Subject: Robot car to build from blocks

Hello,

We sell construction toys for children from eight up, through our web shop only. We want a four-wheeled robot car that a child builds from blocks and then drives from a phone over Bluetooth. It should notice obstacles ahead and behind, and show coloured lights. We plan 50,000 kits a year.

The blocks must fit the sets that our customers own: 8 mm pitch, 4.9 mm pin holes with counterbores 6.2 mm wide and 0.8 mm deep, cross axles 4.75 mm across with arms 1.85 mm thick, studs 4.8 mm wide and 1.8 mm high, and plates 3.2 mm high.

The finished car may be 190 mm long, 125 mm wide and 100 mm high, and weigh 450 g with batteries. On fresh batteries it should do at least 0.3 m/s on a hard floor. It must turn on the spot on carpet and pass over things 5 mm high. It runs on AA batteries, 4.5 V in all, like our other sets. Steady driving should take about 3 W, and one set should give three hours of play. Children press blocks on from above with up to 30 N, anywhere on the powered part.

Most of our returns are toys that arrive dead or die in the first week. The kit travels by parcel and will fall 0.8 m in its box. A battery put in backwards, a wheel held fast or a plug forced in the wrong way must not end its life. A child builds it without tools, apart from the screwdriver for the batteries, and takes it apart many times.

EN 71-1, EN IEC 62115 and ASTM F963 apply.

Kind regards

## Design

**What the car has to do**

I design for 390 g, so each wheel carries 0.39 × 9.81 / 4 = 0.96 N. The hard cases are the turn on carpet at a grip of about 1, a wheel held fast, and 30 N pressed on a corner of the powered part.

**1. Turning without steering**

A car with a steered axle needs a linkage of loose blocks, and cannot turn on the spot. I drive the two sides separately and let the tyres skid.

Driving only the rear wheels would not do. The front tyres resist with 2 × 0.96 N at 96 mm, or 184 N mm. The rear ones can raise only 2 × 0.96 N at 44 mm, or 84 N mm. So all four wheels are driven.

Five 24-tooth gears of module 1 stand in a row on each side. Their 24 mm pitch circle is three block cells, so the wheelbase is 96 mm. With an odd number of gears, both wheels of a side turn the same way. A belt would need tension from plugged blocks.

**2. One closed hub, and blocks round it**

Separate battery and motor blocks would need leads that a child plugs. One hub, 31.8 × 103.8 × 38.4 mm under its studs, holds cells, motors, gears and radio board, and can be tested before packing.

- Three AA cells side by side need 43.5 mm, but the hub is 29.2 mm wide inside. They lie in a triangle, two below and one above.
- A 130-size motor is some 38 mm long with its shaft. The flat 030 size has an 18.6 mm can and a 5.4 mm shaft. Two lie crosswise, one above the other.
- The right drive is the left one turned over, so both use the same gears.

**3. Speed and torque**

A worm would save stages, but it locks, and a child who pushes the car would load its teeth. Four spur stages of module 0.5 give 25³ × 34 / (12 × 9³) = 60.7.

- Speed: 10,000 / 60.7 = 165 rpm on a 44.5 mm tyre, or 0.38 m/s.
- Stall torque: 2.8 mN m × 60.7 × 0.9⁴ = 0.11 N m a side. The circuit's resistance holds a stalled motor to 0.155 V / 0.22 ohm = 0.70 A instead of 0.9 A, which leaves some 86 mN m.
- Turning on the spot: each wheel pushes 0.96 × 48 / 65 = 0.71 N, or 15.8 mN m. I estimate that 60% of the front wheel's torque gets through the row. A side then needs 15.8 + 15.8 / 0.6 = 42 mN m.

That is well under stall but above the rated 37 mN m, so the electronics guard against long overload: a motor rests once its r.m.s. current over five minutes passes 0.39 A. The small gears are acetal, and the three middle ones of each side turn on 1.5 mm steel pins. A plate of PBT-GF30 between the two drives grips both motors and keeps that grip when they are hot.

**4. Axles that stay straight**

The idlers' cross axles turn in plain 4.9 mm holes in the hub and a side plate. The plate's face is at 19.95 mm from the car's middle and the gear's middle at 26.8, an overhang of 6.9 mm. Bosses on the plate reach out to 24.2 and cut it to 2.6 mm. A collar on each axle is caught behind the plate, so wheels cannot pull their axles out. The front axles lie ahead of the hub, so a three-hole beam on each side is their inner bearing. The rear axles plug into the gearbox's output gears.

**5. What would come back as a return**

- Reversed cell: at each plus end a moulded stop holds the cell's shoulder 2.9 mm from the wall. The free spring tongue reaches about 2.7 mm, so only a pip touches it. A MOSFET on the board is the second guard.
- Held wheel: a 0.22 ohm shunt limits each motor bridge to 0.2 V / 0.22 = 0.9 A, and a stalled motor is switched off after one second.
- Wrong plug: each sensor plug has a peg for one hollow stud, and a keyed JST SH insert in a shroud.
- Lost screw: the battery cover's M2 screw has a thin neck and stays in the cover.

**6. Blocks that hold and let go**

Beams, connectors, shells and rims are ABS, which is stiff and keeps its size. Pins are acetal, which springs and slides. Their split ends carry a 0.3 mm lip. I estimate 10 to 25 N to push one in and 20 to 45 N to pull it out. Axles are 0.05 mm larger than cross holes and hold by friction. Lamps, light windows and gear covers are transparent PC; tyres and power button are TPE.

**Making**

At 50,000 kits a year, with many pieces used several times, moulds pay for all the plastic pieces that we make.

- Beams: two halves parted in the middle. Outer faces and pin holes have 1° of draft, and pockets between the holes keep the walls even.
- Pins: the mould's halves form the slots and core pins the bore. On the plain pins the gate lies on a flat of the collar, so that its stub clears the counterbore.
- Connectors: side cores for the cross sockets. Elbow and bumper end need a loose core for the slanted one.
- Rims: two slides for the tyre's channel. Tyres: a central core, from which they are blown off.
- Battery contacts: stamped from 0.4 mm stainless 301 strip, then nickel plated.
- Boards: etched FR4.
- Bought: motors, gear pins, cells, switch, connectors, infrared diodes and phototransistors, sensor leads with stop rings, screws, nut, ribbon, wires, and the boards' chips and LEDs, which are not drawn.

**Wires**

Two wires from each end contact share the battery current. Each battery and motor wire has slack, so it is plugged in while the hub is open. A shelf keeps the motor wires off the gears. The two sensor leads, 1.6 mm thick, run to the front ports.

**Assembly at the factory**

1. Press contacts into both shells and the nut into the right one; glue in the pull ribbon.
2. Lay the right shell on its side. Press in five gear pins, then stack right gears, gear plate with motors, and left gears.
3. Fit windows and board to the lid, and plug in the wires.
4. Set lid and button in place, close with the left shell on two dowels, and drive four screws.
5. Weld the sensors shut.

**Assembly by the child**

1. Load the cells, close the cover, plug in the sensors and pin the rear one to the hub's tail.
2. Put four left axles and the short pins into the hub, hold the front axle ahead of it, and push the left side plate over them all.
3. From the right, add the front sensor with the front axles' bearing beams, then the nose, then the right axles, pins and side plate. Add sills, long beams and dash.
4. Build the roof aside, then lock it with pillars, doors and wings.
5. Push on gears and bushes, pin a clear cover over each gear row, then push on the wheels.

For service, one screw opens the battery bay, and four open the hub once it is out of the car.

**Check against the brief**

- Size: met, 164 × 110 × 90 mm over rear sensor, tyres and roof lamps, within 190 × 125 × 100.
- Mass: met by estimate, 390 of 450 g with cells.
- Speed: met by calculation, 0.38 m/s unloaded. It falls to 0.3 only at 22% of stall, or 19 mN m a side, far more than rolling on a hard floor asks.
- Turn on carpet: met by calculation, 42 of 86 mN m; to be tested on worn cells.
- Clearance: met, 22.25 − 16 = 6.25 mm over things 5 mm high. To climb one, a front wheel asks 0.96 × 14.1 / 0.6 = 23 mN m of its side.
- 30 N from above: met in the middle. The lid sees 30 × 28.8 / 4 / 8.1 = 27 MPa, on a strip as wide as its span, and ABS yields at some 40. Round the ports' openings the stress still has to be worked out. At the tail, a ledge as high as the studs takes the place of a last row, 8 mm behind the rear axle, where 30 × 8 = 240 N mm would tip the car back against some 184 N mm of its weight. Blocks end 4 mm behind the axle, and 30 × 4 = 120 N mm stays below 184. At a corner there, one wheel takes about 22 N with the car's weight, and its axle 22 × 19.8 / 7.05 = 62 MPa. That is close to acetal's yield, so the wheel axles need a stronger material, such as glass-filled nylon, and then a test.
- AA cells: met, 3 × 1.5 = 4.5 V.
- 3 W: met by estimate. At rated torque the motors take 2 × 0.34 A × 4.5 V = 3.1 W, and straight driving asks less, which leaves room for the radio.
- Three hours: probably missed in non-stop driving, which needs 0.67 A × 3 h = 2 Ah, more than alkaline cells give at that current. Play with pauses is to be tested. A question to the buyer: is a shorter non-stop run enough, or should the kit ask for lithium AA cells, which hold about 3 Ah at 1.5 V but cost far more?
- Block fit: met as drawn, with 8 mm pitch, 4.9 mm pin holes, 6.2 × 0.8 counterbores, 4.75 × 1.85 axles, 4.8 × 1.8 studs and 3.2 mm plates. Grip on the customers' blocks, with moulding scatter, is to be tested.
- Phone, lights and obstacles: provided for, with a Bluetooth module, four colour LEDs and an infrared sensor at each end; the sensors' range is to be tested.
- Building without tools: not shown yet. Pins snap and axles press in by hand, but the right side plate goes over six pins, of which four snap at once: up to 4 × 25 = 100 N on and 4 × 45 = 180 N off, plus the other two's friction, unless a child works it pin by pin. If that fails in trials, the pins need a lower lip; wear over many rebuilds is to be tested.
- Parcel drop: to be tested.
- Reversed cell, held wheel, wrong plug: guarded as above; to be tested.
- Toy standards: to be tested. Open gears would leave places to pinch a finger. So each side plate carries a clear PC cover over its gear row, and a web on the plate closes the row from behind. No gap is wider than 3 mm, and the drive stays visible, at the price of another mould. The cover comes off only after the wheels, but a child can build the car without it. Whether the standards allow that is the first thing to settle.

Other weak spots that I accept: the gear row wastes about 40% of the front wheel's torque, and the small gears' contact ratio falls to about 1.2 when their play is taken up.

I won't release the car before the buyer has answered on running time and cells, and the wheel axles and the question on the gear covers are settled.

design.py (build123d, millimetres) builds the pieces and their assembly, and ends with product, the parts list, where each made piece names the folder of its shop programs. Its other words: bodies: what moves as one, the first standing still; joins: how the copies of a body hold; joints: a tree, each at 0 in the pose drawn; flexible: thin and springy; stops: copies that meet at the end of a range; couples: gears, screws, belts and cables; rolls: how it runs on the floor; cables: drawn only; order: each copy with the way it comes from, and how far; show: about six seconds of the product at work; along: threaded on before the wire is fixed; bends: pressed aside as the other moves; yearly: how many are made in a year; spec: the ratings, loads, sizes and flows of such a product; drives: what moves each axis. Part 1 of 3:

FILE: design.py
"""Four-wheel robot car, plugged together from beams, pins and cross axles round a motor hub.

x runs across the car (+x is its left), y from the nose to the tail, z up.
"""

from collections import defaultdict
from contextlib import contextmanager
from math import acos, atan2, cos, degrees, dist, pi, radians, sin, tan

from build123d import *


# Block system: the faces that mate with the common 8 mm pin-and-axle standard
PITCH = 8
BEAM_W = 7.4
BEAM_T = 7.8
THIN_T = 3.9
HOLE_D = 4.9
RECESS_D = 6.2  # counterbore for a pin's collar or lip
RECESS_H = 0.8
CROSS_D = 4.7  # cross hole over its arms
CROSS_ARM = 1.8
AXLE_D = 4.75  # 0.05 tight in a cross hole, as its arms are
AXLE_ARM = 1.85
STUD_D = 4.8
STUD_H = 1.8
PLATE_H = 3.2
END_PLAY = 0.1  # a block ends this far inside its cell of the grid
DRAFT = 1
FINE_DRAFT = 0.6  # on long flat walls and on core pins
SHUT_OFF = 3  # lean of the edges along which a mould's core shuts on its cavity
LEAD_IN = 0.4

# Beams
POCKET_WALL = 1.1
POCKET_RING_D = 7.3
POCKET_RIB = 1.6
POCKET_WEB = 1.8
ROOF_SLOT = 4.6  # between the centres of the slot in the roof beam's slope
PLATE_COLUMNS = 13
PLATE_ROWS = 4
PLATE_X = 18
PLATE_BOSS_X = 24.2  # its bosses carry the axles right up to the gears

# Pins
PIN_D = 4.8
PIN_BORE = 3.1
PIN_COLLAR_D = 5.9
PIN_COLLAR_H = 0.75  # to each side of the joint face
PIN_GATE_FLAT = 2.55  # from the axis, on the collar: the gate's stub stays clear of the counterbore
PIN_LIP = (0.3, 0.3, 0.6)  # height, ramp out, ramp in: a push of 10 to 25 N seats a pin, a pull of 20 to 45 N frees it
PIN_SLOT_W = 1.5
PIN_SLOT_L = 6.4
SHORT_PIN_SLOT_L = (5.6, 5.3)  # from its short and from its long end
PIN_WINDOW = (1.8, 8)  # it lets the ribs of a long pin's middle cell spring
PIN_RIB_D = 4.94  # over the two friction ribs
PIN_RIB_W = 0.6

# Connectors
ARM_L = 12
ARM_W = 4.0  # the fluted outside follows the cross hole
WAIST_D = 6.6
FLANGE_T = 1.1
SLIT = (3.6, 0.8)
BUMPER_SWEEP = 22.5
ELBOW_BEND = 45

# Short axles
GATE_ROOM = 0.4  # the gated end is so much shorter, so that its stub clears a socket's floor

# Axles with a stop, measured from the car's middle
STOP_D = 5.9
STOP_T = 0.6
STOP_X = 16.1
IDLER_STUB_X = 13.8
WHEEL_STUB_X = 8.7  # the gate's stub on this end stays clear of the front sensor
IDLER_END_X = 32
MIDDLE_END_X = 40
WHEEL_END_X = 48

# Lamp
LAMP_D = 7.8
LAMP_DISC_T = 1.2
LAMP_TUBE_D = 6.9
LAMP_BORE = 2.6

# Wing: x from its first pin hole to the wide end, y outward
WING_EDGE = [(-5, -3.9), (-7, 3.6), (1, 6.6), (26, 10.5)]  # three arcs run through these
WING_L = 27.9
WING_CORNER_Y = 6.5
WING_NOTCH = [(27.9, -3.8), (10, -1.5), (10, -3.9)]
WING_CREST = [(4.5, 4.2), (8, 3.95), (11, 3.2)]  # y, z of the skin where it curves down
WING_SKIN = 1.3
WING_BOSS_D = 8.2
WING_BLOCK_L = 9.1
WING_RIB = (1.8, 3.1, -0.8)  # its faces and lower edge, under the skin from boss to block
WING_CREASE = [(3, -0.6), (25, 0.4), (25, 1)]
WING_CREASE_H = 0.3

# Outer gears
PRESSURE_ANGLE = 20
SPUR_MODULE = 1
SPUR_TEETH = 24
SPUR_W = 5
SPUR_BACKLASH = 0.2
SPUR_RIM_D = 18.6
SPUR_WEB = 1.6
SPUR_SLIT = (15, 1.3)  # it lets the cross hole spring onto its axle
SPUR_X = PLATE_BOSS_X + SPUR_W / 2 + END_PLAY
SPUR_DOT = (7.8, 1.1)  # radius and size of the two timing holes

# Gear covers
GEAR_COVER_X = (29.8, 31.1)  # faces of the outer wall, between gears and tyres
GEAR_COVER_D = 29.8  # round the end gears, at the open edge
GEAR_COVER_HOLE = 8.4  # bushes and axles turn in it
GEAR_COVER_PINS = (4, 12)  # stations, two levels above the axles
GEAR_COVER_BOSS_D = 8
PLATE_WEB_D = 26.6  # the side plate's web, which closes the row from behind

# Wheel
TYRE_D = 44.5
TYRE_W = 22
TYRE_WALL = 2.8
TYRE_SHOULDER = 1.6
TYRE_BLEND = 1.8
TREAD_DEPTH = 0.7
GROOVE_W = 0.5
GROOVES = (2.1, 6.3)  # from the middle, to each side
TREAD_BLOCKS = 24
TREAD_SIPES = 36
SIPE_ANGLE = 35
SIPE_BOW = 1
RIM_D = 30.4
RIM_W = 20
RIM_BORE = 24.8
RIM_SEAT_D = 27.2
TYRE_BEAD_D = 26.4  # stretched by 3% on its seat
RIM_FLANGE = 1.4
RIM_RING_D = 22
RIM_WEB_T = 5
RIM_HUB = (-6.7, 3.6)  # the hub's ends, from the rim's middle
RIM_HUB_D = 9.6
RIM_HUB_GROOVE = (6.4, 8, 1)
SPOKE_W = 1
SPOKE_FAN = 22
WHEEL_X = 44
AXLE_Z = TYRE_D / 2

# Hub, 4 by 13 block cells and four bricks high; heights count from the line of the axles
HUB_COLUMNS = range(3, 16)  # its stations: all have studs but the last, which has a ledge
HUB_HALF = 2 * PITCH - END_PLAY
HUB_FRONT = (HUB_COLUMNS[0] - 0.5) * PITCH + END_PLAY
HUB_REAR = (HUB_COLUMNS[-1] + 0.5) * PITCH - END_PLAY
HUB_MIDDLE = (HUB_FRONT + HUB_REAR) / 2
HUB_FLOOR = -16
HUB_TOP = 22.4
HUB_CORNER = 2
WALL = 1.3
INSIDE = HUB_HALF - WALL
INNER_R = HUB_CORNER - WALL  # between the shells' walls
LID_SEAM = HUB_TOP - PLATE_H
LID_SKIRT = 1.5
COVER_SEAM = -12
WINDOW_Z = 16
WINDOW_L = 7
PORTS = [(PITCH, 28, 0), (-PITCH, 28, -90)]  # x, y, turn
PORT_KEY = (-PITCH / 2, PITCH / 2)  # the hollow stud that keys a plug
KEY_D = 3
KEY_PEG = 1.9  # square, and clear in the stud
FIT = 0.2  # play between mouldings
EASE = 0.3  # lead-in of small bores and pegs

# Inside the hub
HUB_PIN_HOLES = [(station * PITCH, PITCH) for station in (4, 5, 6, 7, 8, 14)] + [(14 * PITCH, -PITCH)]
WHEEL_STATIONS = (2, 14)
IDLER_STATIONS = (5, 8, 11)
TUBE_D = 7
TAIL_PIN_X = 1.5 * PITCH  # a pin hole to each side in the rear wall, level with the axles
IDLER_BOSS_X = 13.7
SCREW_D = 2.2
SCREW_CLEAR = 2.4
SCREW_PILOT = 1.7
SCREW_HEAD = (4.2, 1.8)
SHELL_SCREW_L = 22
SHELL_SCREW_X = 13.8
SHELL_SCREWS = [(36, 14.2), (60, 14.2)]
GEARBOX_SCREWS = [(120, 8.2), (120, -8.2)]
DOWELS = [(42, 14.2), (117, -12.8)]  # they guide the left shell before gear pins and journal enter it
DOWEL = (2.2, 8, 4.4)  # size, length, and size of its post
DOWEL_SLOT = 0.5  # the front dowel's hole is so much longer than wide: it only keeps the shells from turning
POST_D = 4.8
PILOT_L = 13
HOOKS = (44, 72, 100)
HOOK = (5, 16.7, 17.9)  # length, lower and upper edge
BAY_REAR = 75.4
BAY_TOP = 12.3
BAY_ROOF = 13.4
CELL_D = 14.3  # AA
CELL_L = 50.3
CELL_X = 7.2
CELL_Z = -7.65
TOP_CELL_Z = 4.75
CELL_FRONT = (HUB_FRONT + WALL + BAY_REAR - CELL_L) / 2
CELL_RIBS = (26, 70)  # they guide the upper cell
LEDGE = 1  # depth of the contacts' grooves
GROOVE = 0.55  # width of a screw's recess, and height of a cell's chamfer
CELL_STOP = 1.35  # from the end wall: a cell's minus end lands here before its tongue is overbent
PIP_STOP = 2.9  # and its shoulder here; only a pip reaches past it to the tongue, so a reversed cell has no contact
CELL_LEAD = 0.7  # chamfer on the ledges, stops and walls' ends
TOP_STOP = (8.3, 10.4)  # lower and upper edge of the upper cell's stops
PIP_RIB = (11.3, -9, -3)  # inner, lower and upper edge of the rib beside a lower cell's pip
TIP_RELIEFS = [(5.8, 7.6), (-9.8, -7.8)]  # in the end walls, behind the tongues' tips
TIP_RELIEF = 0.35
TIP_RELIEF_X = 11  # their reach to each side
RIBBON = (5, 0.1, 50)  # width, thickness and y of the ribbon that pulls the cells out
RIBBON_GLUED = 5
RIBBON_FOLD = 0.7
POLE_MARK = (4, 0.8, 0.2, 7)  # length, width, depth, and distance from the bay's ends
WIRE_SHELF = (80, 96, 12.9, 3.2)  # front, rear, underside, inner edge: it keeps the wires' slack off the gears
NOSE = (3, -14.7, -13.5)  # half width, lower and upper edge of the lug that the cover slides onto
COVER_FLOOR = 1
COVER_R = COVER_FLOOR / 2  # between its floor and its walls
COVER_TAB = (9.2, 82, -14, -12.8)  # inner edge, rear end, underside, top
COVER_SLIDE = WALL + FIT
COVER_SCREW = (11.8, 78.9)
COVER_SCREW_SIZE = (2, 0.4, 6)  # M2: size, pitch, length
COVER_SCREW_HEAD = (4, 1.6)
COVER_SCREW_NECK = (1.5, 3.5)  # size and length: it runs free in the tab, and the thread behind the tab keeps the screw there
COVER_SCREW_HOLE = 1.7
NUT = (4, 1.6)  # ISO 4032 M2: across flats, height
NUT_Z = -10.1
COVER_BOSS = (81.8, -6)  # rear face, top
COVER_LUG = (12.1, 76.7, -14.6, -13.4)  # at the corner opposite the tab: inner edge, rear end, underside, top

# Battery contacts
CONTACT_T = 0.4
CONTACT_GROOVE = 0.6  # its width at the mouth
CONTACT_W = 7.6
CONTACT_BEND_R = 1.6
CONTACT_CORNER = 0.3
CONTACT_TOP = TOP_STOP[0] + LEDGE
TONGUE_W = 3
TONGUE_GAP = 0.7
LOWER_ROOT, UPPER_ROOT = 4.7, -4.4  # a lower cell's tongue hangs down, the upper cell's stands up
LOWER_LEAF = (11.5, 7.2, 4.2)  # length, degrees of rise, and degrees further when free: its tip then still lies behind the ledge
UPPER_LEAF = (9, 9.3, 5.8)  # shorter, as its foot twists too; both press with 1 to 4 N on cells from 49.2 to 50.5 long
TONGUES = {"link": [(CELL_X, LOWER_ROOT, -1, LOWER_LEAF), (0, UPPER_ROOT, 1, UPPER_LEAF)], "end": [(-CELL_X, LOWER_ROOT, -1, LOWER_LEAF)]}
TONGUE_TIP = 2.6
TONGUE_FALL = 35
BARB = (1.6, 0.4)  # length and bite into the groove's floor
LUG = (4.4, 7.4, 15.8)  # solder lug: its edges and its top
LUG_WINDOW = 1.7  # in the bay's roof

# Motor, size 030
MOTOR_D = 15.5
MOTOR_FLATS = 12
MOTOR_L = 18.6
MOTOR_BOSS = (4, 1.2)
MOTOR_SHAFT = (1.5, 5.4)
MOTOR_TERMINALS = [(-5.5, 2.5), (-5.5, -2.5)]
MOTOR_TERMINAL = (1.5, 0.3, 2)
MOTOR_RPM = 10000  # at 4.5 V
MOTOR_STALL = 0.0028  # N m
MOTOR_AT = (85.8, 6.6)  # y, z of the left drive's motor; the right drive is the left one turned over
MOTOR_FACE_X = 7.9
MOTOR_STOP = (5.3, 2.2)  # offset and size of the posts at its ends

# Gearbox
MODULE = 0.5
BACKLASH = 0.12
SHIFT = 0.25
MOTOR_TEETH = 12
WHEEL_TEETH = 25
PINION_TEETH = 9
OUTPUT_TEETH = 34
MESH_EFFICIENCY = 0.9
MOTOR_PINION_X = (10.2, 13)
PINION_CAP = (3.4, 14.1)  # size and outer face: the shaft's end bottoms in it
CLUSTER_WHEEL_W = 1.5
CLUSTER_HUB_H = 0.3  # it runs on the shell's boss, and keeps the wheel's face off the pins' tips and its gate's stub off the next wheel
CLUSTER_PINION_W = 2.8
FINAL_PINION_W = 4.7
CLUSTER_X = (11, 8.5, 6)  # the inner face of each wheel
OUTPUT_X = (1.6, 4.9)  # 0.4 clear of the second pinion when both have floated toward each other
OUTPUT_WEB = (14, 1.4)
OUTPUT_SHOULDER_X = 12.9
OUTPUT_JOURNAL_D = 6.8
OUTPUT_SPIGOT_D = 3
GATE_POCKET = (1.8, 0.5)  # size and depth, in the spigot's end: the gate's stub stays under the face that meets the other output gear
OUTPUT_SOCKET_X = 3
BEARING_D = 9.6
GEAR_PIN = (1.5, 30)  # pressed to the floor of the right shell's bosses
GEAR_PIN_SEAT = 1.6  # in the gear plate
GEAR_PIN_END_SEAT = 1.6  # in the left shell, which goes onto all five at once
GEAR_PLAY = 0.1  # in the gears' bores and journals: taken up, it leaves a contact ratio of 1.2
GEAR_FLOAT = 0.3  # of the gears toward the shells
GEAR_BOSS_D = 3.25
PLATE_BOSS_D = 4
SECOND_BOSS_SHIFT = 0.4  # away from the output wheel
PRESS = 0.04
GEAR_PLATE = (2.4, 10.4, 122.2)  # thickness, half height, rear end
SLEEVE = (1.1, 5.6)  # wall and length round the motors


def meeting(a, reach_a, b, reach_b):
    """The centre that lies at these distances from a and b, to the left of the line from a to b."""
    gap = dist(a, b)
    turn = atan2(b[1] - a[1], b[0] - a[0]) + acos((reach_a**2 + gap**2 - reach_b**2) / (2 * reach_a * gap))
    return a[0] + reach_a * cos(turn), a[1] + reach_a * sin(turn)


OUTPUT_AT = (WHEEL_STATIONS[1] * PITCH, 0)
SECOND_AT = (101.3, 0)
CLUSTER_GAP = MODULE * (WHEEL_TEETH + PINION_TEETH) / 2
FIRST_AT = meeting(MOTOR_AT, MODULE * (MOTOR_TEETH + WHEEL_TEETH) / 2, SECOND_AT, CLUSTER_GAP)
THIRD_AT = meeting(OUTPUT_AT, MODULE * (OUTPUT_TEETH + PINION_TEETH) / 2, SECOND_AT, CLUSTER_GAP)
CLUSTERS_AT = (FIRST_AT, SECOND_AT, THIRD_AT)
SPARE_PINS_AT = [(y, -z) for y, z in (FIRST_AT, THIRD_AT)]  # they carry the other side's gears
RATIO = WHEEL_TEETH**3 * OUTPUT_TEETH / (MOTOR_TEETH * PINION_TEETH**3)

# Main board
BOARD_HALF = 12.3
BOARD_Y = (23, 121)
BOARD_Z = 16.6
BOARD_T = 1.2
BOARD_CORNER = 1
BOARD_SCREWS = [(4, 48), (-4, 104)]
BOARD_SCREW_L = 6
PORT_SOCKET = (6, 2.9, 4.25)  # JST SH, four poles, top entry
PORT_DEPTH = 3
PORT_BLADE = (0.2, 0.5, 1.8)  # its contacts end 1.2 under its mouth
PLUG_INSERT = (5, 2.1, 5)  # the JST SH housing that mates with it
INSERT_KEY = (0.7, 0.5)  # width and height of its two polarising ribs
INSERT_TIP = BOARD_Z + BOARD_T + PORT_SOCKET[2] - PORT_DEPTH - HUB_TOP
INSERT_TOP = INSERT_TIP + PLUG_INSERT[2]
WIRE_SOCKET = (4, 4.25, 2.9)  # JST SH, two poles
WIRE_PLUG = (3.1, 3, 2, 2)  # width, depth and height in the socket, length outside
WIRE_SOCKETS = {"plus": (5, 30.6, 90), "minus": (-3.5, 67.5, 0), "left motor": (-9.4, 67.5, 0), "right motor": (9.4, 67.5, 0)}  # x, y of the mouth, its turn from facing the tail
SWITCH = (4.5, 2.6, 3.3)
SWITCH_Y = 118.3  # its front
SWITCH_STEM = (2, 1.2, 0.85)
SWITCH_DROP = 1.7  # its stem's axis under the board
SWITCH_TRAVEL = 0.2

# Power button, a soft key in line with the switch's stem
BUTTON_Z = BOARD_Z - SWITCH_DROP
BUTTON_HEAD = (7.6, 4.6, 0.9)  # width, height, thickness
BUTTON_NECK = (5.2, 1.9)
BUTTON_FLANGE = (10, 1.2)
BUTTON_NOSE = 1.5  # in 60 Shore A it gives 1 mm under 5 N
BUTTON_PLAY = 0.15  # round the neck
BUTTON_TRAVEL = 1  # until its head lands on the case; the switch clicks at 0.5, and the nose passes it 6 N at most

# Infrared sensor and its plug, 2 by 2 studs
BRICK = 2 * (PITCH - END_PLAY)
BRICK_WALL = 1.2
GRIP = 12.72  # between the walls that grip four studs
GRIP_TUBE_D = 6.6
SENSOR_H = 12
SENSOR_HOLE = (PITCH / 2, 8.1)  # y, z of the pin hole
EYES = (3.2, 5.8)  # x to each side, z
EYE = (3, 5.2, 3.8, 1)  # 3 mm diode: size, length, flange and its height
SENSOR_BOARD = (13, 7.4, 0.8)
SENSOR_BOARD_Y = -3.2
SENSOR_BOARD_Z = PLATE_H + END_PLAY + SENSOR_BOARD[1] / 2
LEAD_D = 1.6
LEAD_HOLE_Y = -0.9
LEAD_RING = (2.5, 1.2)  # moulded on the lead; inside the sensor it takes a pull
RING_CHEEK = (0.9, 2.3, -1.7, 0.6)  # x and y of the two ribs that grip it
PLUG_H = 4.8

# Wires and leads
WIRE_D = 0.7
POLE_PITCH = 1
WIRE_Z = BOARD_Z - WIRE_SOCKET[2] / 2
WIRE_BEND = 2.6
WIRE_DROP_Y = 78.4
LOOP_R = 2.3  # each wire has a loop of 30 mm or more, so that it is plugged in with the hub open
LOOP_Y = 90
PLUS_LOOP = (31.8, 10.2)  # y of its first run, x of its turns
LEAD_BEND = 5.5

# Roof
RAIL_Y = 89.5


# ---------------------------------------------------------------- shared features


def cross(span=CROSS_D, arm=CROSS_ARM):
    """Section of a cross axle or cross hole."""
    with BuildSketch() as section:
        Rectangle(span + 1, arm)
        Rectangle(arm, span + 1)
        Circle(span / 2, mode=Mode.INTERSECT)
    return section.sketch


def pin_hole(length=BEAM_T):
    """The room of a pin hole along z: narrowest in its middle, counterbored at both ends."""
    end, step, lean = length / 2 + END_PLAY, length / 2 - RECESS_H, tan(radians(DRAFT))
    half = [(0, end), (RECESS_D / 2, end), (RECESS_D / 2 - (end - step) * lean, step), (HOLE_D / 2 + step * lean, step)]
    with BuildPart() as room:
        with BuildSketch(Plane.XZ):
            Polygon(*[(r, -z) for r, z in half], (HOLE_D / 2, 0), *reversed(half), align=None)
        revolve(axis=Axis.Z)
    return room.part


def cross_hole(start, end, plane=Plane.XY):
    return straight(cross(), start, end, plane)


def bars(spines, width):
    """Round-ended bars, each between two points."""
    with BuildSketch() as outline:
        for a, b in spines:
            with Locations(((a[0] + b[0]) / 2, (a[1] + b[1]) / 2)):
                SlotCenterToCenter(dist(a, b), width, rotation=degrees(atan2(b[1] - a[1], b[0] - a[0])))
    return outline.sketch


def discs(diameter, *centres):
    with BuildSketch() as outline:
        with Locations(*centres or [(0, 0)]):
            Circle(diameter / 2)
    return outline.sketch


def panel(x0, x1, y0, y1):
    with BuildSketch() as outline:
        Polygon((x0, y0), (x1, y0), (x1, y1), (x0, y1), align=None)
    return outline.sketch


def straight(outline, start, end, plane=Plane.XY):
    """An outline drawn out along the plane's normal."""
    with BuildPart() as part:
        with BuildSketch(plane.offset(min(start, end))):
            add(outline)
        extrude(amount=abs(end - start))
    return part.part


def drafted(outline, start, end, angle=DRAFT):
    """An outline drawn out along z, narrowing from start to end; a negative angle widens it."""
    base = Plane((0, 0, start), z_dir=(0, 0, end - start))
    with BuildPart() as part:
        for face in outline.faces():
            with BuildPart():
                prism = add(straight(face, start, end))
                draft(prism.faces().filter_by(Plane.XY, reverse=True), base, angle)
    return part.part


def slab(outline, thickness=BEAM_T, angle=DRAFT):
    """An outline drawn out to both sides of the parting plane, with draft; a negative angle gives the room of a hole."""
    with BuildPart() as part:
        add(drafted(outline, 0, thickness / 2, angle))
        mirror(about=Plane.XY)
    return part.part


def lead_in(diameter, centre, z, way):
    """The chamfer at the mouth of a bore along z; way points out of the bore."""
    with BuildPart() as cone:
        with Locations(Plane((*centre, z), z_dir=(0, 0, -way))):
            Cone(diameter / 2 + EASE, diameter / 2 - END_PLAY, EASE + END_PLAY, align=(Align.CENTER, Align.CENTER, Align.MIN))
    return cone.part


def teeth(module, count, backlash, shift=0.0, addendum=1.0):
    """Outline of an involute spur gear, with a tooth on +x."""
    pitch_r, angle = module * count / 2, radians(PRESSURE_ANGLE)
    base_r, tip_r, root_r = pitch_r * cos(angle), pitch_r + module * (addendum + shift), pitch_r - module * (1.25 - shift)
    thickness = module * (pi / 2 + 2 * shift * tan(angle)) - backlash / 2

    def point(tooth, flank, r):
        slope = acos(min(base_r / r, 1))
        turn = 2 * pi * tooth / count + flank * (thickness / 2 / pitch_r + tan(angle) - angle - tan(slope) + slope)
        return r * cos(turn), r * sin(turn)

    foot_r = max(base_r, root_r)
    radii = (foot_r, 0.6 * foot_r + 0.4 * tip_r, tip_r)
    with BuildSketch() as outline:
        with BuildLine():
            for k in range(count):
                for flank in (-1, 1):
                    ThreePointArc(*[point(k, flank, r) for r in radii])
                    if foot_r > root_r:
                        Line(point(k, flank, root_r), point(k, flank, foot_r))
                RadiusArc(point(k, -1, tip_r), point(k, 1, tip_r), -tip_r)
                RadiusArc(point(k, 1, root_r), point(k + 1, -1, root_r), -root_r)
        make_face()
    return outline.sketch


# ---------------------------------------------------------------- beams: holes along z, the first at the origin


def row(count, start=(0, 0), step=(1, 0)):
    return [((start[0] + k * step[0]) * PITCH, (start[1] + k * step[1]) * PITCH) for k in range(count)]


def beam(spines, holes, crosses=(), slots=(), thickness=BEAM_T):
    """A beam along its spines, with pin holes, cross holes, slots and cored pockets between them."""
    with BuildSketch() as pockets:
        add(bars(spines, BEAM_W - 2 * POCKET_WALL))
        add(bars(spines, POCKET_RIB), mode=Mode.SUBTRACT)
        with Locations(*holes, *crosses):
            Circle(POCKET_RING_D / 2, mode=Mode.SUBTRACT)
        if slots:
            add(bars(slots, POCKET_RING_D), mode=Mode.SUBTRACT)
    with BuildPart() as part:
        add(slab(bars(spines, BEAM_W), thickness))
        with BuildSketch(Plane.XY.offset(POCKET_WEB / 2), Plane.XY.offset(-thickness / 2)):
            add(pockets.sketch)
        extrude(amount=(thickness - POCKET_WEB) / 2, mode=Mode.SUBTRACT)
        if holes:
            with Locations(*holes):
                add(pin_hole(thickness), mode=Mode.SUBTRACT)
        if crosses:
            tight = thickness / 2 * tan(radians(FINE_DRAFT))  # in its middle, so that a drafted hole still grips at its ends
            with Locations(*crosses):
                add(slab(cross(CROSS_D - tight, CROSS_ARM - tight), thickness, -FINE_DRAFT), mode=Mode.SUBTRACT)
        if slots:
            add(slab(bars(slots, HOLE_D), thickness, -DRAFT), mode=Mode.SUBTRACT)
            with BuildSketch(Plane.XY.offset(thickness / 2 - RECESS_H), Plane.XY.offset(-thickness / 2)):
                add(bars(slots, RECESS_D))
            extrude(amount=RECESS_H, mode=Mode.SUBTRACT)
    return part.part


def straight_beam(count):
    holes = row(count)
    return beam([(holes[0], holes[-1])], holes)


def make_beam_15():
    return straight_beam(15)


def make_beam_7():
    return straight_beam(7)


def make_beam_5():
    return straight_beam(5)


def make_beam_3():
    return straight_beam(3)


def make_beam_2():
    first, second = row(2)
    return beam([(first, second)], [second], [first])


def make_thin_beam():
    first, middle, last = row(3)
    return beam([(first, last)], [middle], [first, last], thickness=THIN_T)


def make_thin_link():
    ends = row(2)
    return beam([ends], [], ends, thickness=THIN_T)


def make_bonnet_beam():
    """L beam, 3 by 5."""
    long, short = row(5), row(3, step=(0, -1))
    return beam([(long[0], long[-1]), (short[0], short[-1])], long + short[1:])


def make_cowl_beam():
    """L beam, 2 by 4, with a cross hole at the long end."""
    long, short = row(4), row(2, step=(0, 1))
    return beam([(long[0], long[-1]), short], long[:-1] + short[1:], long[-1:])


def make_t_beam():
    bar, stem = row(3, (0, -1), (0, 1)), row(3)
    return beam([(bar[0], bar[-1]), (stem[0], stem[-1])], bar + stem[1:])


def make_roof_beam():
    """Twice bent by 45 degrees: seven holes along the roof, a slot in the slope, three holes down."""
    top, leg = row(7), row(3, (8, -2), (0, -1))
    middle, half = (Vector(top[-1]) + Vector(leg[0])) / 2, Vector(1, -1).normalized() * ROOF_SLOT / 2
    slot = [(end.X, end.Y) for end in (middle - half, middle + half)]
    return beam([(top[0], top[-1]), (top[-1], leg[0]), (leg[0], leg[-1])], [*top[1:], leg[1]], [top[0], leg[0], leg[-1]], [slot])


def plate_bearings():
    return [((station - WHEEL_STATIONS[0]) * PITCH, 0) for station in (*WHEEL_STATIONS, *IDLER_STATIONS)]


def make_side_plate():
    """Half-thick plate of pin holes that joins the hub to the body; five bosses on its outer face are the axles' bearings."""
    length, height = (PLATE_COLUMNS - 1) * PITCH, (PLATE_ROWS - 1) * PITCH
    rows = [row(PLATE_COLUMNS, (0, k)) for k in range(PLATE_ROWS)]
    holes, bearings = [hole for line in rows for hole in line], plate_bearings()
    with BuildSketch() as pockets:
        with Locations((length / 2, height / 2)):
            RectangleRounded(length + BEAM_W - 2 * POCKET_WALL, height + BEAM_W - 2 * POCKET_WALL, BEAM_W / 2 - POCKET_WALL)
        add(bars([(line[0], line[-1]) for line in rows] + list(zip(rows[0], rows[-1])), POCKET_RIB), mode=Mode.SUBTRACT)
        with Locations(*holes):
            Circle(POCKET_RING_D / 2, mode=Mode.SUBTRACT)
    with BuildPart() as plate:
        with BuildSketch():
            with Locations((length / 2, height / 2)):
                RectangleRounded(length + BEAM_W, height + BEAM_W, BEAM_W / 2)
        extrude(amount=THIN_T / 2, both=True)
        add(straight(bars([bearings[:2]], PLATE_WEB_D), -POCKET_WEB / 2, POCKET_WEB / 2))  # it keeps fingers off the gears from behind
        with BuildSketch(Plane.XY.offset(POCKET_WEB / 2), Plane.XY.offset(-THIN_T / 2)):
            add(pockets.sketch)
        extrude(amount=(THIN_T - POCKET_WEB) / 2, mode=Mode.SUBTRACT)
        with Locations(*[hole for hole in holes if hole not in bearings]):
            add(pin_hole(THIN_T), mode=Mode.SUBTRACT)
        add(drafted(discs(POCKET_RING_D - FIT, *bearings), THIN_T / 2, PLATE_BOSS_X - PLATE_X))
        add(drafted(discs(HOLE_D, *bearings), PLATE_BOSS_X - PLATE_X, -THIN_T, -FINE_DRAFT), mode=Mode.SUBTRACT)  # narrowest at the gear
        add(straight(discs(RECESS_D, *bearings), -THIN_T, RECESS_H - THIN_T / 2), mode=Mode.SUBTRACT)
    return plate.part


# ---------------------------------------------------------------- pins and axles: along x, a pin's collar at the origin


def pin_tip(cells):
    return cells * PITCH - END_PLAY / 2


def barbs(crest):
    """Ramps in and out. They stand proud only across the slot, so that closing the slot draws them in."""
    height, ramp_out, ramp_in = PIN_LIP
    foot = PIN_D / 2 - height - PRESS / 2
    with BuildPart() as barb:
        with BuildSketch():
            Polygon((crest - ramp_out, 0), (crest + ramp_in, 0), (crest + ramp_in, foot), (crest, PIN_D / 2), (crest - ramp_out, foot), align=None)
        revolve(axis=Axis.X)
    return [Pos(0, side * height) * barb.part for side in (1, -1)]


def pin_slot(start, end):
    return straight(bars([((start + PIN_SLOT_W / 2, 0), (end - PIN_SLOT_W / 2, 0))], PIN_SLOT_W), -PIN_D, PIN_D)


def pin_bore(cells, mouth=PIN_BORE):
    tip = pin_tip(cells)
    with BuildPart() as bore:
        with BuildSketch():
            Polygon((0, 0), (tip, 0), (tip, mouth / 2), (0, mouth / 2 - tip * tan(radians(FINE_DRAFT))), align=None)
        revolve(axis=Axis.X)
    return bore.part


def pin_end(cells, slot=PIN_SLOT_L, mouth=PIN_BORE):
    """A pin's half from the middle of its collar along +x: friction ribs, a lip, and a slot that lets it spring."""
    tip = pin_tip(cells)
    crest = tip - PIN_LIP[2]
    with BuildPart() as end:
        add(straight(discs(PIN_D), 0, tip, Plane.YZ))
        add(straight(discs(PIN_COLLAR_D), 0, PIN_COLLAR_H, Plane.YZ))
        with BuildSketch(Plane.YZ):
            Circle(PIN_RIB_D / 2)
            Rectangle(PIN_COLLAR_D, PIN_RIB_W, mode=Mode.INTERSECT)
        extrude(amount=crest)
        add(barbs(crest))
        if cells > 1:
            add(pin_slot(*PIN_WINDOW), mode=Mode.SUBTRACT)
        add(pin_bore(cells, mouth), mode=Mode.SUBTRACT)
        add(pin_slot(tip - slot, tip + PITCH), mode=Mode.SUBTRACT)
    return end.part


def gate_flat():
    """What is taken off a pin's collar where its gate lies."""
    return straight(panel(-2 * PIN_COLLAR_H, 2 * PIN_COLLAR_H, PIN_GATE_FLAT, PIN_COLLAR_D), -PIN_D, PIN_D)


def make_pin():
    with BuildPart() as part:
        add(pin_end(1))
        mirror(about=Plane.YZ)
        add(gate_flat(), mode=Mode.SUBTRACT)
    return part.part


def make_long_pin():
    with BuildPart() as part:
        add(pin_end(2))
        add(pin_end(1), rotation=(0, 0, 180))
        add(gate_flat(), mode=Mode.SUBTRACT)
    return part.part


def make_short_pin():
    """The slot of its short end runs on through the collar, so that the arms are long enough to spring."""
    short, long = SHORT_PIN_SLOT_L
    with BuildPart() as part:
        add(pin_end(1, long))
        add(pin_end(0.5, PIN_SLOT_W), rotation=(0, 0, 180))
        add([pin_slot(-PITCH, short - pin_tip(0.5)), gate_flat()], mode=Mode.SUBTRACT)
    return part.part


def shaft(start, end):
    """A length of cross axle with both ends chamfered."""
    r = AXLE_D / 2
    with BuildPart() as part:
        with BuildSketch():
            Polygon((start, 0), (end, 0), (end, r - LEAD_IN), (end - LEAD_IN, r), (start + LEAD_IN, r), (start, r - LEAD_IN), align=None)
        revolve(axis=Axis.X)
        with BuildSketch(Plane.YZ.offset(start)):
            with GridLocations(AXLE_D + AXLE_ARM, AXLE_D + AXLE_ARM, 2, 2):
                Rectangle(AXLE_D, AXLE_D)
        extrude(amount=end - start, mode=Mode.SUBTRACT)
    return part.part


def axle(cells, short=0.0):
    half = cells * PITCH / 2 - END_PLAY
    return shaft(short - half, half)


def make_axle_2():
    return axle(2, GATE_ROOM)


def make_axle_3():
    return axle(3, GATE_ROOM)


def make_axle_5():
    return axle(5)


def make_axle_7():
    return axle(7)


def stop_axle(start, end):
    """An axle whose collar is caught between the hub and the side plate."""
    with BuildPart() as part:
        add(shaft(start, end))
        with BuildSketch(Plane.YZ.offset(STOP_X)):
            Circle(STOP_D / 2)
        extrude(amount=STOP_T)
    return part.part


def make_idler_axle():
    return stop_axle(IDLER_STUB_X, IDLER_END_X)


def make_middle_axle():
    return stop_axle(IDLER_STUB_X, MIDDLE_END_X)


def make_wheel_axle():
    return stop_axle(WHEEL_STUB_X, WHEEL_END_X)


def make_axle_pin():
    """A pin toward +x, a cross axle toward -x."""
    with BuildPart() as part:
        add(pin_end(1))
        add(shaft(END_PLAY - PITCH, PIN_COLLAR_H))
        with BuildSketch(Plane.YZ):
            Circle(PIN_COLLAR_D / 2)
        extrude(amount=PIN_COLLAR_H)
    return part.part


# ---------------------------------------------------------------- connectors: pin hole along z, cross hole along x


def waist():
    """The fluted middle of a bush, along x about the origin."""
    with BuildPart() as part:
        with BuildSketch(Plane.YZ):
            add(cross(WAIST_D, ARM_W))
        extrude(amount=BEAM_T / 2 - FLANGE_T, both=True)
        Box(*SLIT, BEAM_W, mode=Mode.SUBTRACT)
    return part.part


def flanges(outline):
    """A bush's two end flanges."""
    with BuildPart() as part:
        with BuildSketch(Plane.YZ.offset(BEAM_T / 2 - FLANGE_T), Plane.YZ.offset(-BEAM_T / 2)):
            add(outline)
        extrude(amount=FLANGE_T)
    return part.part


def make_bush():
    with BuildPart() as bush:
        add(waist())
        add(flanges(discs(BEAM_W)))
        add(cross_hole(-BEAM_T, BEAM_T, Plane.YZ), mode=Mode.SUBTRACT)
    return bush.part


def make_half_bush():
    """A grooved collar, half a cell long."""
    r, face = BEAM_W / 2, THIN_T / 2
    half = [(face, 0), (face, r), (face - FLANGE_T, r), (face - FLANGE_T - LEAD_IN, WAIST_D / 2)]
    with BuildPart() as bush:
        with BuildSketch():
            Polygon(*half, *[(-x, y) for x, y in reversed(half)], align=None)
        revolve(axis=Axis.X)
        add(cross_hole(-BEAM_T, BEAM_T, Plane.YZ), mode=Mode.SUBTRACT)
    return bush.part


def make_bush_pin():
    """A bush behind the origin, and a pin two cells long in front of it."""
    with BuildPart() as part:
        with Locations((-BEAM_T / 2, 0)):
            add(make_bush())
        add(pin_end(2))
        with BuildSketch(Plane.YZ):
            Circle(PIN_COLLAR_D / 2)
        extrude(amount=PIN_COLLAR_H)
    return part.part


def drop():
    """Flange outline that runs from the bush at the origin into the barrel one cell along x."""
    big, small, reach = BEAM_W / 2, FLANGE_T, PITCH - FLANGE_T
    lean = acos((big - small) / reach)
    corners = [(big * cos(lean), big * sin(lean)), (reach + small * cos(lean), small * sin(lean))]
    with BuildSketch() as outline:
        Circle(big)
        with Locations((reach, 0)):
            Circle(small)
        Polygon(*[(x, -y) for x, y in corners], *reversed(corners), align=None)
    return outline.sketch


def cross_block(holes):
    """A bush at the origin, and beside it a bar with that many pin holes at right angles to it."""
    centres = [((k - (holes - 1) / 2) * PITCH, PITCH) for k in range(holes)]
    with BuildPart() as block:
        add(waist())
        with Locations((0, PITCH / 2)):
            Box(BEAM_T - 2 * FLANGE_T, PITCH / 2, ARM_W - FLANGE_T)
        add(flanges(drop()))
        with Locations(centres[0]):
            add(slab(discs(BEAM_W)) if holes == 1 else straight_beam(holes))
        with Locations(*centres):
            add(pin_hole(), mode=Mode.SUBTRACT)
        add(cross_hole(-BEAM_T, BEAM_T, Plane.YZ), mode=Mode.SUBTRACT)
    return block.part


def make_cross_block():
    return cross_block(1)


def make_lamp_bar():
    return cross_block(3)


def connector(*angles):
    """A barrel with one fluted arm, bored for an axle, at each angle."""
    with BuildPart() as arm:
        with BuildSketch(Plane.YZ):
            add(cross(BEAM_W - 2 * END_PLAY, ARM_W))
        extrude(amount=ARM_L - END_PLAY)
        add(cross_hole(ARM_L - PITCH, ARM_L, Plane.YZ), mode=Mode.SUBTRACT)
    with BuildPart() as part:
        add(slab(discs(BEAM_W)))
        for angle in angles:
            add(arm.part, rotation=(0, 0, angle))
        add(pin_hole(), mode=Mode.SUBTRACT)
    return part.part


def make_pillar():
    return connector(0)


def make_straight_connector():
    return connector(0, 180)


def make_bumper_end():
    return connector(0, 180 - BUMPER_SWEEP)


def make_elbow():
    return connector(0, 180 - ELBOW_BEND)


def make_eye_pin():
    """A barrel with a pin on its side."""
    with BuildPart() as part:
        add(slab(discs(BEAM_W)))
        with BuildSketch(Plane.YZ):
            Circle(PIN_COLLAR_D / 2)
        extrude(amount=PITCH / 2)
        with Locations((PITCH / 2, 0)):
            add(pin_end(1))
        add(pin_hole(), mode=Mode.SUBTRACT)
    return part.part


def make_lamp():
    """Round clear plate, with a pin toward +x."""
    front, floor, tube = END_PLAY - PLATE_H, END_PLAY - LAMP_DISC_T, LAMP_TUBE_D / 2
    bore = LAMP_BORE / 2 - pin_tip(1) * tan(radians(FINE_DRAFT))
    with BuildPart() as lamp:
        with BuildSketch():
            Polygon((END_PLAY, PIN_D / 2 - LEAD_IN), (END_PLAY, LAMP_D / 2), (floor, LAMP_D / 2), (floor, tube), (front, tube), (front, STUD_D / 2), (floor, STUD_D / 2),
                    (floor, bore), (0, bore), align=None)
        revolve(axis=Axis.X)
        add(pin_end(1, mouth=LAMP_BORE))  # in place of a stud, whose grip would lie within the mould's scatter
    return lamp.part


# ---------------------------------------------------------------- wings


def under_wing(depth):
    """All that lies deeper than this under a wing's top."""
    crest = [(y, z - depth) for y, z in WING_CREST]
    with BuildPart() as room:
        with BuildSketch(Plane.YZ):
            with BuildLine():
                ThreePointArc(*crest)
                Polyline(crest[-1], (crest[-1][0], -PITCH), (-PITCH, -PITCH), (-PITCH, crest[0][1]), crest[0])
            make_face()
        extrude(amount=2 * WING_L, both=True)
    return room.part


def make_left_wing():
    """A curved skin over a boss with two pin holes and a block with a cross hole."""
    holes, top = row(2), WING_CREST[0][1]
    with BuildPart() as mounts:
        with BuildSketch(Plane.XZ):
            add(bars([holes], WING_BOSS_D))
            with Locations((PITCH / 2, 0)):
                Rectangle(PITCH + WING_BOSS_D, top, align=(Align.CENTER, Align.MIN))
        extrude(amount=BEAM_T / 2, both=True)
        add(drafted(panel(-WING_BOSS_D / 2, PITCH + WING_BOSS_D / 2, -BEAM_T / 2, BEAM_T / 2), top, -PITCH, FINE_DRAFT), mode=Mode.INTERSECT)
        with BuildSketch(Plane.XZ):
            Polygon((-PITCH, top), (-PITCH, top - WING_SKIN), (-BEAM_W / 2 + LEAD_IN, -WING_SKIN), (0, top), align=None)
        extrude(amount=WING_SKIN / 2, both=True)
        add(drafted(panel(WING_L - WING_BLOCK_L, WING_L, -BEAM_W / 2, BEAM_T / 2), top, -BEAM_W / 2))
        add(drafted(panel(PITCH + WING_BOSS_D / 2 - LEAD_IN, WING_L - WING_BLOCK_L + LEAD_IN, *WING_RIB[:2]), top, WING_RIB[2], FINE_DRAFT))
        add(under_wing(WING_SKIN / 2), mode=Mode.INTERSECT)
    with BuildPart() as wing:
        with BuildSketch():
            with BuildLine():
                heading = (-1, 0)
                for ends in zip(WING_EDGE, WING_EDGE[1:]):
                    heading = TangentArc(*ends, tangent=heading) % 1
                Polyline(WING_EDGE[-1], (WING_L, WING_CORNER_Y), *WING_NOTCH, WING_EDGE[0])
            make_face()
        extrude(amount=PITCH, dir=(0, 0, 1))
        add(under_wing(0), mode=Mode.INTERSECT)
        add(under_wing(WING_SKIN), mode=Mode.SUBTRACT)
        add(mounts.part)
        with BuildSketch(Plane.XY.offset(top - WING_CREASE_H)):
            Polygon(*WING_CREASE, align=None)
        extrude(amount=WING_SKIN, mode=Mode.SUBTRACT)
        with Locations(*holes):
            add(pin_hole(), rotation=(90, 0, 0), mode=Mode.SUBTRACT)
        with BuildSketch(Plane.XZ.offset(-BEAM_T / 2 - END_PLAY)):
            with Locations(*holes):
                Circle(RECESS_D / 2)
        extrude(amount=-PITCH, mode=Mode.SUBTRACT)
        add(cross_hole(WING_L + END_PLAY - PITCH, WING_L, Plane.YZ), mode=Mode.SUBTRACT)
    return wing.part


def make_right_wing():
    left = make_left_wing()
    with BuildPart() as wing:
        add(left)
        mirror(about=Plane.XZ, mode=Mode.REPLACE)
    return wing.part


# ---------------------------------------------------------------- running gear: axis along z, +z outward


def make_spur_gear():
    with BuildPart() as gear:
        extrude(teeth(SPUR_MODULE, SPUR_TEETH, SPUR_BACKLASH, addendum=0.9), SPUR_W / 2, both=True)
        with BuildSketch(Plane.XY.offset(SPUR_WEB / 2), Plane.XY.offset(-SPUR_W / 2)):
            Circle(SPUR_RIM_D / 2)
        extrude(amount=(SPUR_W - SPUR_WEB) / 2, mode=Mode.SUBTRACT)
        with BuildSketch():
            Circle(WAIST_D / 2)
            with GridLocations(PITCH, PITCH, 2, 2):
                Circle(BEAM_W / 2 - LEAD_IN)
        extrude(amount=SPUR_W / 2, both=True)
        Box(*SPUR_SLIT, BEAM_T, mode=Mode.SUBTRACT)
        with GridLocations(PITCH, PITCH, 2, 2):
            Cylinder(HOLE_D / 2, BEAM_T, mode=Mode.SUBTRACT)
        with PolarLocations(SPUR_DOT[0], 2, start_angle=90):
            Cylinder(SPUR_DOT[1] / 2, BEAM_T, mode=Mode.SUBTRACT)
        add(cross_hole(-BEAM_T, BEAM_T), mode=Mode.SUBTRACT)
    return gear.part


def make_gear_cover():
    """Clear tray over the five gears of a side. Bushes and axles turn in its holes; two bosses take pins from the side plate."""
    bearings, back = plate_bearings(), -BEAM_T / 2
    inner, outer = [x - 3 * PITCH for x in GEAR_COVER_X]
    pins = [((station - WHEEL_STATIONS[0]) * PITCH, 2 * PITCH) for station in GEAR_COVER_PINS]
    with BuildPart() as cover:
        add(drafted(bars([bearings[:2]], GEAR_COVER_D), back, outer))
        add(drafted(bars([bearings[:2]], GEAR_COVER_D - 2 * WALL), back, inner), mode=Mode.SUBTRACT)
        add(drafted(discs(GEAR_COVER_BOSS_D, *pins), back, outer))
        add(straight(discs(GEAR_COVER_HOLE, *bearings), inner - WALL, outer + WALL), mode=Mode.SUBTRACT)
        with Locations(*pins):
            add(pin_hole(), mode=Mode.SUBTRACT)
        add(drafted(discs(RECESS_D, *pins), BEAM_T / 2 + END_PLAY, outer + WALL, -DRAFT), mode=Mode.SUBTRACT)
    return cover.part


def make_rim():
    face, seat = RIM_W / 2, RIM_W / 2 - RIM_FLANGE
    bore = RIM_BORE / 2 - face * tan(radians(DRAFT))
    half = [(RIM_SEAT_D / 2, seat), (RIM_D / 2, seat), (RIM_D / 2, face), (RIM_BORE / 2, face), (bore, RIM_WEB_T / 2 + RIM_FLANGE), (RIM_RING_D / 2, RIM_WEB_T / 2)]
    inner, outer, depth = RIM_HUB_GROOVE
    with BuildPart() as rim:
        with BuildSketch(Plane.XZ):
            Polygon(*half, *[(r, -z) for r, z in reversed(half)], align=None)
        revolve(axis=Axis.Z)
        with BuildSketch():
            for fan in (-SPOKE_FAN, 0, SPOKE_FAN):
                with PolarLocations(RIM_RING_D / 4 + SPOKE_W, 3, start_angle=fan):
                    Rectangle(RIM_RING_D / 2, SPOKE_W)
            with PolarLocations(PITCH, 3, start_angle=60):
                Circle(BEAM_W / 2)
        extrude(amount=RIM_WEB_T / 2, both=True)
        add(drafted(discs(RIM_HUB_D), 0, RIM_HUB[1]))
        add(drafted(discs(RIM_HUB_D), 0, -RIM_WEB_T / 2))
        add(drafted(discs(BEAM_W), 0, RIM_HUB[0]))
        with BuildSketch(Plane.XY.offset(RIM_HUB[1])):
            Circle(outer / 2)
            Circle(inner / 2, mode=Mode.SUBTRACT)
        extrude(amount=-depth, mode=Mode.SUBTRACT)
        with PolarLocations(PITCH, 3, start_angle=60):
            add(pin_hole(RIM_WEB_T), mode=Mode.SUBTRACT)
        add(cross_hole(-face, face), mode=Mode.SUBTRACT)  # without draft: it grips over the hub's whole length
        add(lead_in(CROSS_D, (0, 0), RIM_HUB[0], -1), mode=Mode.SUBTRACT)
    return rim.part

def make_tyre():
    """Hollow tyre: four grooves, a band of slanted and a band of bowed sipes, blocks on the shoulders. Its beads grip the rim behind its flanges."""
    crown, side, bead = TYRE_D / 2, TYRE_W / 2, RIM_W / 2 - RIM_FLANGE
    lip, floor = RIM_D / 2 + LEAD_IN, TYRE_D / 2 - TREAD_DEPTH
    grooves = [(r, z + way * GROOVE_W / 2) for z in GROOVES for r, way in ((crown, -1), (floor, -1), (floor, 1), (crown, 1))]
    half = [*grooves, (crown - LEAD_IN, side - TYRE_SHOULDER), (crown - TYRE_SHOULDER, side), (lip + LEAD_IN, side), (lip, side - LEAD_IN), (lip, bead), (TYRE_BEAD_D / 2, bead),
            (TYRE_BEAD_D / 2, bead - TYRE_WALL), (lip + LEAD_IN, bead - TYRE_WALL), (lip + TYRE_WALL, bead), (crown - TYRE_WALL - LEAD_IN, bead), (crown - TYRE_WALL, GROOVES[1])]
    band = GROOVES[1] - GROOVES[0]
    with BuildPart() as tyre:
        with BuildSketch(Plane.XZ) as section:
            Polygon(*half, *[(r, -z) for r, z in reversed(half)], align=None)
            fillet([corner for corner in section.vertices() if corner.X > crown - TYRE_WALL and abs(corner.Y) > bead], TYRE_BLEND)
        revolve(axis=Axis.Z)
        for way in (1, -1):
            with BuildPart(mode=Mode.PRIVATE) as sipe:
                with BuildSketch(Plane.YZ.offset(floor + LEAD_IN / 2)):
                    if way > 0:
                        with Locations((0, GROOVES[0] + band / 2)):
                            Rectangle(GROOVE_W, band / cos(radians(SIPE_ANGLE)), rotation=SIPE_ANGLE)
                    else:
                        with BuildLine(mode=Mode.PRIVATE):
                            bow = SagittaArc((-SIPE_BOW / 2, -GROOVES[0] - GROOVE_W / 4), (SIPE_BOW / 2, GROOVE_W / 4 - GROOVES[1]), SIPE_BOW)
                        SlotArc(bow, GROOVE_W)
                extrude(amount=TYRE_WALL)
            with PolarLocations(0, TREAD_SIPES if way > 0 else TREAD_BLOCKS, start_angle=way):
                add(sipe.part, mode=Mode.SUBTRACT)
            for start, turn in ((GROOVES[1], 0.25), (GROOVES[1] + TYRE_SHOULDER, 0.75)):
                with PolarLocations(crown, TREAD_BLOCKS, start_angle=turn * 360 / TREAD_BLOCKS):
                    with Locations((0, 0, way * (start + side / 2))):
                        Box(2 * TREAD_DEPTH + LEAD_IN, GROOVE_W + LEAD_IN, side, mode=Mode.SUBTRACT)
    return tyre.part


# ---------------------------------------------------------------- hub shells and gear plate: x along the car, y up, z outward


def bay_end(top_stop):
    """One end of the battery bay, from the roof down, measured from its wall: the upper cell's stop, the contacts' grooves, the ledge at the mouth."""
    under, top = TOP_STOP
    low, lead = COVER_SEAM + LEDGE, max(top_stop - CELL_LEAD, CELL_STOP - EASE)
    return [(0, BAY_TOP), (0, top), (top_stop, top), (top_stop, under + CELL_LEAD), (lead, under), (CONTACT_GROOVE, under), (CONTACT_GROOVE, CONTACT_TOP), (0, CONTACT_TOP), (0, low),
            (CONTACT_GROOVE, low), (CONTACT_GROOVE, low + LEDGE), (CELL_STOP, low + LEDGE), (CELL_STOP, HUB_FLOOR)]


def open_side(front, rear, beyond):
    """Where a shell lies open between two walls' inner edges. Their chamfers run out toward the side wall, so that the edges lean as a shut-off must."""
    way = 1 if beyond > 0 else -1
    root = rear[1] - way * WALL
    with BuildPart() as room:
        add(drafted(panel(HUB_FRONT, HUB_REAR, *sorted((0, beyond))), 0, INSIDE, SHUT_OFF))
        for (x, y), inward in ((front, 1), (rear, -1)):
            edge, far = x - inward * CELL_LEAD, x + inward * HUB_REAR
            with BuildSketch():
                corners = [(edge, y), (edge + inward * abs(y - root) * CELL_LEAD / LEDGE, root), (far, root), (far, 2 * beyond), (edge, 2 * beyond)]
                Polygon(*corners[::inward * way], align=None)
            extrude(amount=HUB_HALF, dir=(inward * tan(radians(SHUT_OFF)), -way * tan(radians(FINE_DRAFT)), 1), mode=Mode.INTERSECT)
    return room.part


def rounded_room(outline):
    """A room of the shell, with a fillet wherever its walls meet."""
    with BuildPart() as room:
        add(drafted(outline, 0, INSIDE, FINE_DRAFT))
        fillet(room.edges().filter_by_position(Axis.Z, WALL, HUB_HALF), INNER_R)
    return room.part


def shell_rooms():
    """The battery bay, and the room of gearbox and board. The upper cell has its plus end at the rear."""
    front = HUB_FRONT + WALL
    with BuildSketch() as bay:
        Polygon(*[(front + x, y) for x, y in bay_end(CELL_STOP)], *[(BAY_REAR - x, y) for x, y in reversed(bay_end(PIP_STOP))], align=None)
    with BuildSketch() as gearbox:
        Polygon((front, BAY_ROOF), (BAY_REAR + WALL, BAY_ROOF), (BAY_REAR + WALL, HUB_FLOOR + WALL), (HUB_REAR - WALL, HUB_FLOOR + WALL),
                (HUB_REAR - WALL, HUB_TOP), (front, HUB_TOP), align=None)
    with BuildPart() as rooms:
        add(rounded_room(panel(front, BAY_REAR, HUB_FLOOR - LEDGE, BAY_TOP)))
        add(drafted(bay.sketch, 0, INSIDE, FINE_DRAFT), mode=Mode.INTERSECT)
        add([drafted(panel(front - TIP_RELIEF, BAY_REAR + TIP_RELIEF, *edges), 0, TIP_RELIEF_X, FINE_DRAFT) for edges in TIP_RELIEFS])
        add(rounded_room(gearbox.sketch))
        add(open_side((front + CELL_STOP, NOSE[1]), (BAY_REAR - CELL_STOP, COVER_SEAM), HUB_FLOOR - WALL))
        add(open_side((front, WINDOW_Z), (HUB_REAR - WALL, WINDOW_Z), HUB_TOP + WALL))
    return rooms.part


def pip_rib():
    """The stop for a lower cell's shoulder, with a ramp from below."""
    inner, low, high = PIP_RIB
    face = HUB_FRONT + WALL + PIP_STOP
    with BuildSketch() as rib:
        Polygon((face - WALL, low), (face - CELL_LEAD, low), (face, low + 2 * LEDGE), (face, high), (face - WALL, high), align=None)
    return drafted(rib.sketch, INSIDE, inner, FINE_DRAFT)


def lug_slot(side):
    """The way of an end contact's lug through the upper stop and the bay's roof."""
    wall = HUB_FRONT + WALL if side > 0 else BAY_REAR
    with BuildSketch() as slot:
        for width, low in ((CONTACT_GROOVE, CONTACT_TOP), (LUG_WINDOW, BAY_TOP)):
            add(panel(*sorted((wall, wall + side * width)), low - LEDGE / 2, BAY_ROOF + LEDGE))
    return drafted(slot.sketch, 0, LUG[1] + FIT, FINE_DRAFT)


def button_notch():
    """It guides the button's neck; the light window closes it from above."""
    width, height = BUTTON_NECK
    return drafted(panel(HUB_REAR - 2 * WALL, HUB_REAR + WALL, BUTTON_Z - height / 2 - BUTTON_PLAY, WINDOW_Z + LEDGE), width / 2 + BUTTON_PLAY, 0, -SHUT_OFF)


def tail_tube():
    """The tube round the pin hole in the rear wall; it leans on the side wall."""
    r, root = TUBE_D / 2, INSIDE + WALL / 4
    with BuildSketch() as section:
        add(discs(TUBE_D, (0, TAIL_PIN_X)))
        Polygon((-r, TAIL_PIN_X), (r, TAIL_PIN_X), (r + END_PLAY, root), (-r - END_PLAY, root), align=None)
    return straight(section.sketch, HUB_REAR - BEAM_T + LEAD_IN, HUB_REAR - WALL + FIT, Plane.YZ)


def tail_way(reach=WALL):
    """The pin hole in the rear wall."""
    end, step, lean = HUB_REAR - BEAM_T + LEAD_IN, HUB_REAR - RECESS_H, BEAM_T * tan(radians(FINE_DRAFT))
    with BuildPart() as way:
        with BuildSketch(Plane.XY.offset(TAIL_PIN_X)):
            Polygon((end, 0), (HUB_REAR + reach, 0), (HUB_REAR + reach, RECESS_D / 2), (step, RECESS_D / 2), (step, HOLE_D / 2 + lean), (end, HOLE_D / 2), align=None)
        revolve(axis=Axis((0, 0, TAIL_PIN_X), (1, 0, 0)))
    return way.part


def screw_ways():
    """Clearance holes and head recesses of the four screws that close the hub."""
    with BuildPart() as ways:
        add(drafted(discs(SCREW_CLEAR, *SHELL_SCREWS, *GEARBOX_SCREWS), 0, HUB_HALF, -DRAFT))
        add(straight(discs(SCREW_HEAD[0] + FIT, *SHELL_SCREWS, *GEARBOX_SCREWS), SHELL_SCREW_X, HUB_HALF + WALL))
    return ways.part


def pin_ways():
    """The hub's pin holes: a pin's lip springs out behind each tube."""
    with BuildPart() as ways:
        add(drafted(discs(HOLE_D, *HUB_PIN_HOLES), HUB_HALF - BEAM_T + RECESS_H, HUB_HALF, -DRAFT))
        add(straight(discs(RECESS_D, *HUB_PIN_HOLES), HUB_HALF - RECESS_H, HUB_HALF + WALL))
    return ways.part


def tab_recess():
    """Room for the battery cover's tab. Over it a slot takes the thread of the undone screw while the cover slides, and a hole its tip."""
    inner, rear, _, top = COVER_TAB
    (x, y), clear = COVER_SCREW, COVER_SCREW_SIZE[0] + EASE
    with BuildPart() as room:
        add(straight(panel(BAY_REAR - CELL_STOP - FIT, rear + FIT, HUB_FLOOR - WALL, top), inner - FIT, INSIDE))
        add(straight(bars([((y - COVER_SLIDE, x), (y, x))], clear), -top, -NUT_Z, Plane.XZ))
        add(straight(discs(clear, (y, x)), -top, -COVER_BOSS[1] - WALL, Plane.XZ))
    return room.part


def nut_slot():
    """The cover's nut is pressed in from inside; the motor closes the way."""
    (x, y), (flats, height) = COVER_SCREW, NUT
    half = (flats - PRESS) / 2
    return straight(panel(y - half, y + half, NUT_Z, NUT_Z + height + END_PLAY), 0, x + flats / 2 / cos(radians(30)))


def cover_pocket():
    """The pocket in the left shell that the battery cover's lug slides into."""
    inner, rear, under, top = COVER_LUG
    return straight(panel(BAY_REAR - LEDGE, rear + FIT, under - END_PLAY, top + FIT), inner - FIT, HUB_HALF + WALL)


def dowel_seats(size):
    """Round at the gearbox, and in front a slot that points there."""
    front, rear = map(Vector, DOWELS)
    half = (rear - front).normalized() * DOWEL_SLOT / 2
    with BuildSketch() as seats:
        add(bars([[(end.X, end.Y) for end in (front - half, front + half)]], size))
        add(discs(size, DOWELS[1]))
    return seats.sketch
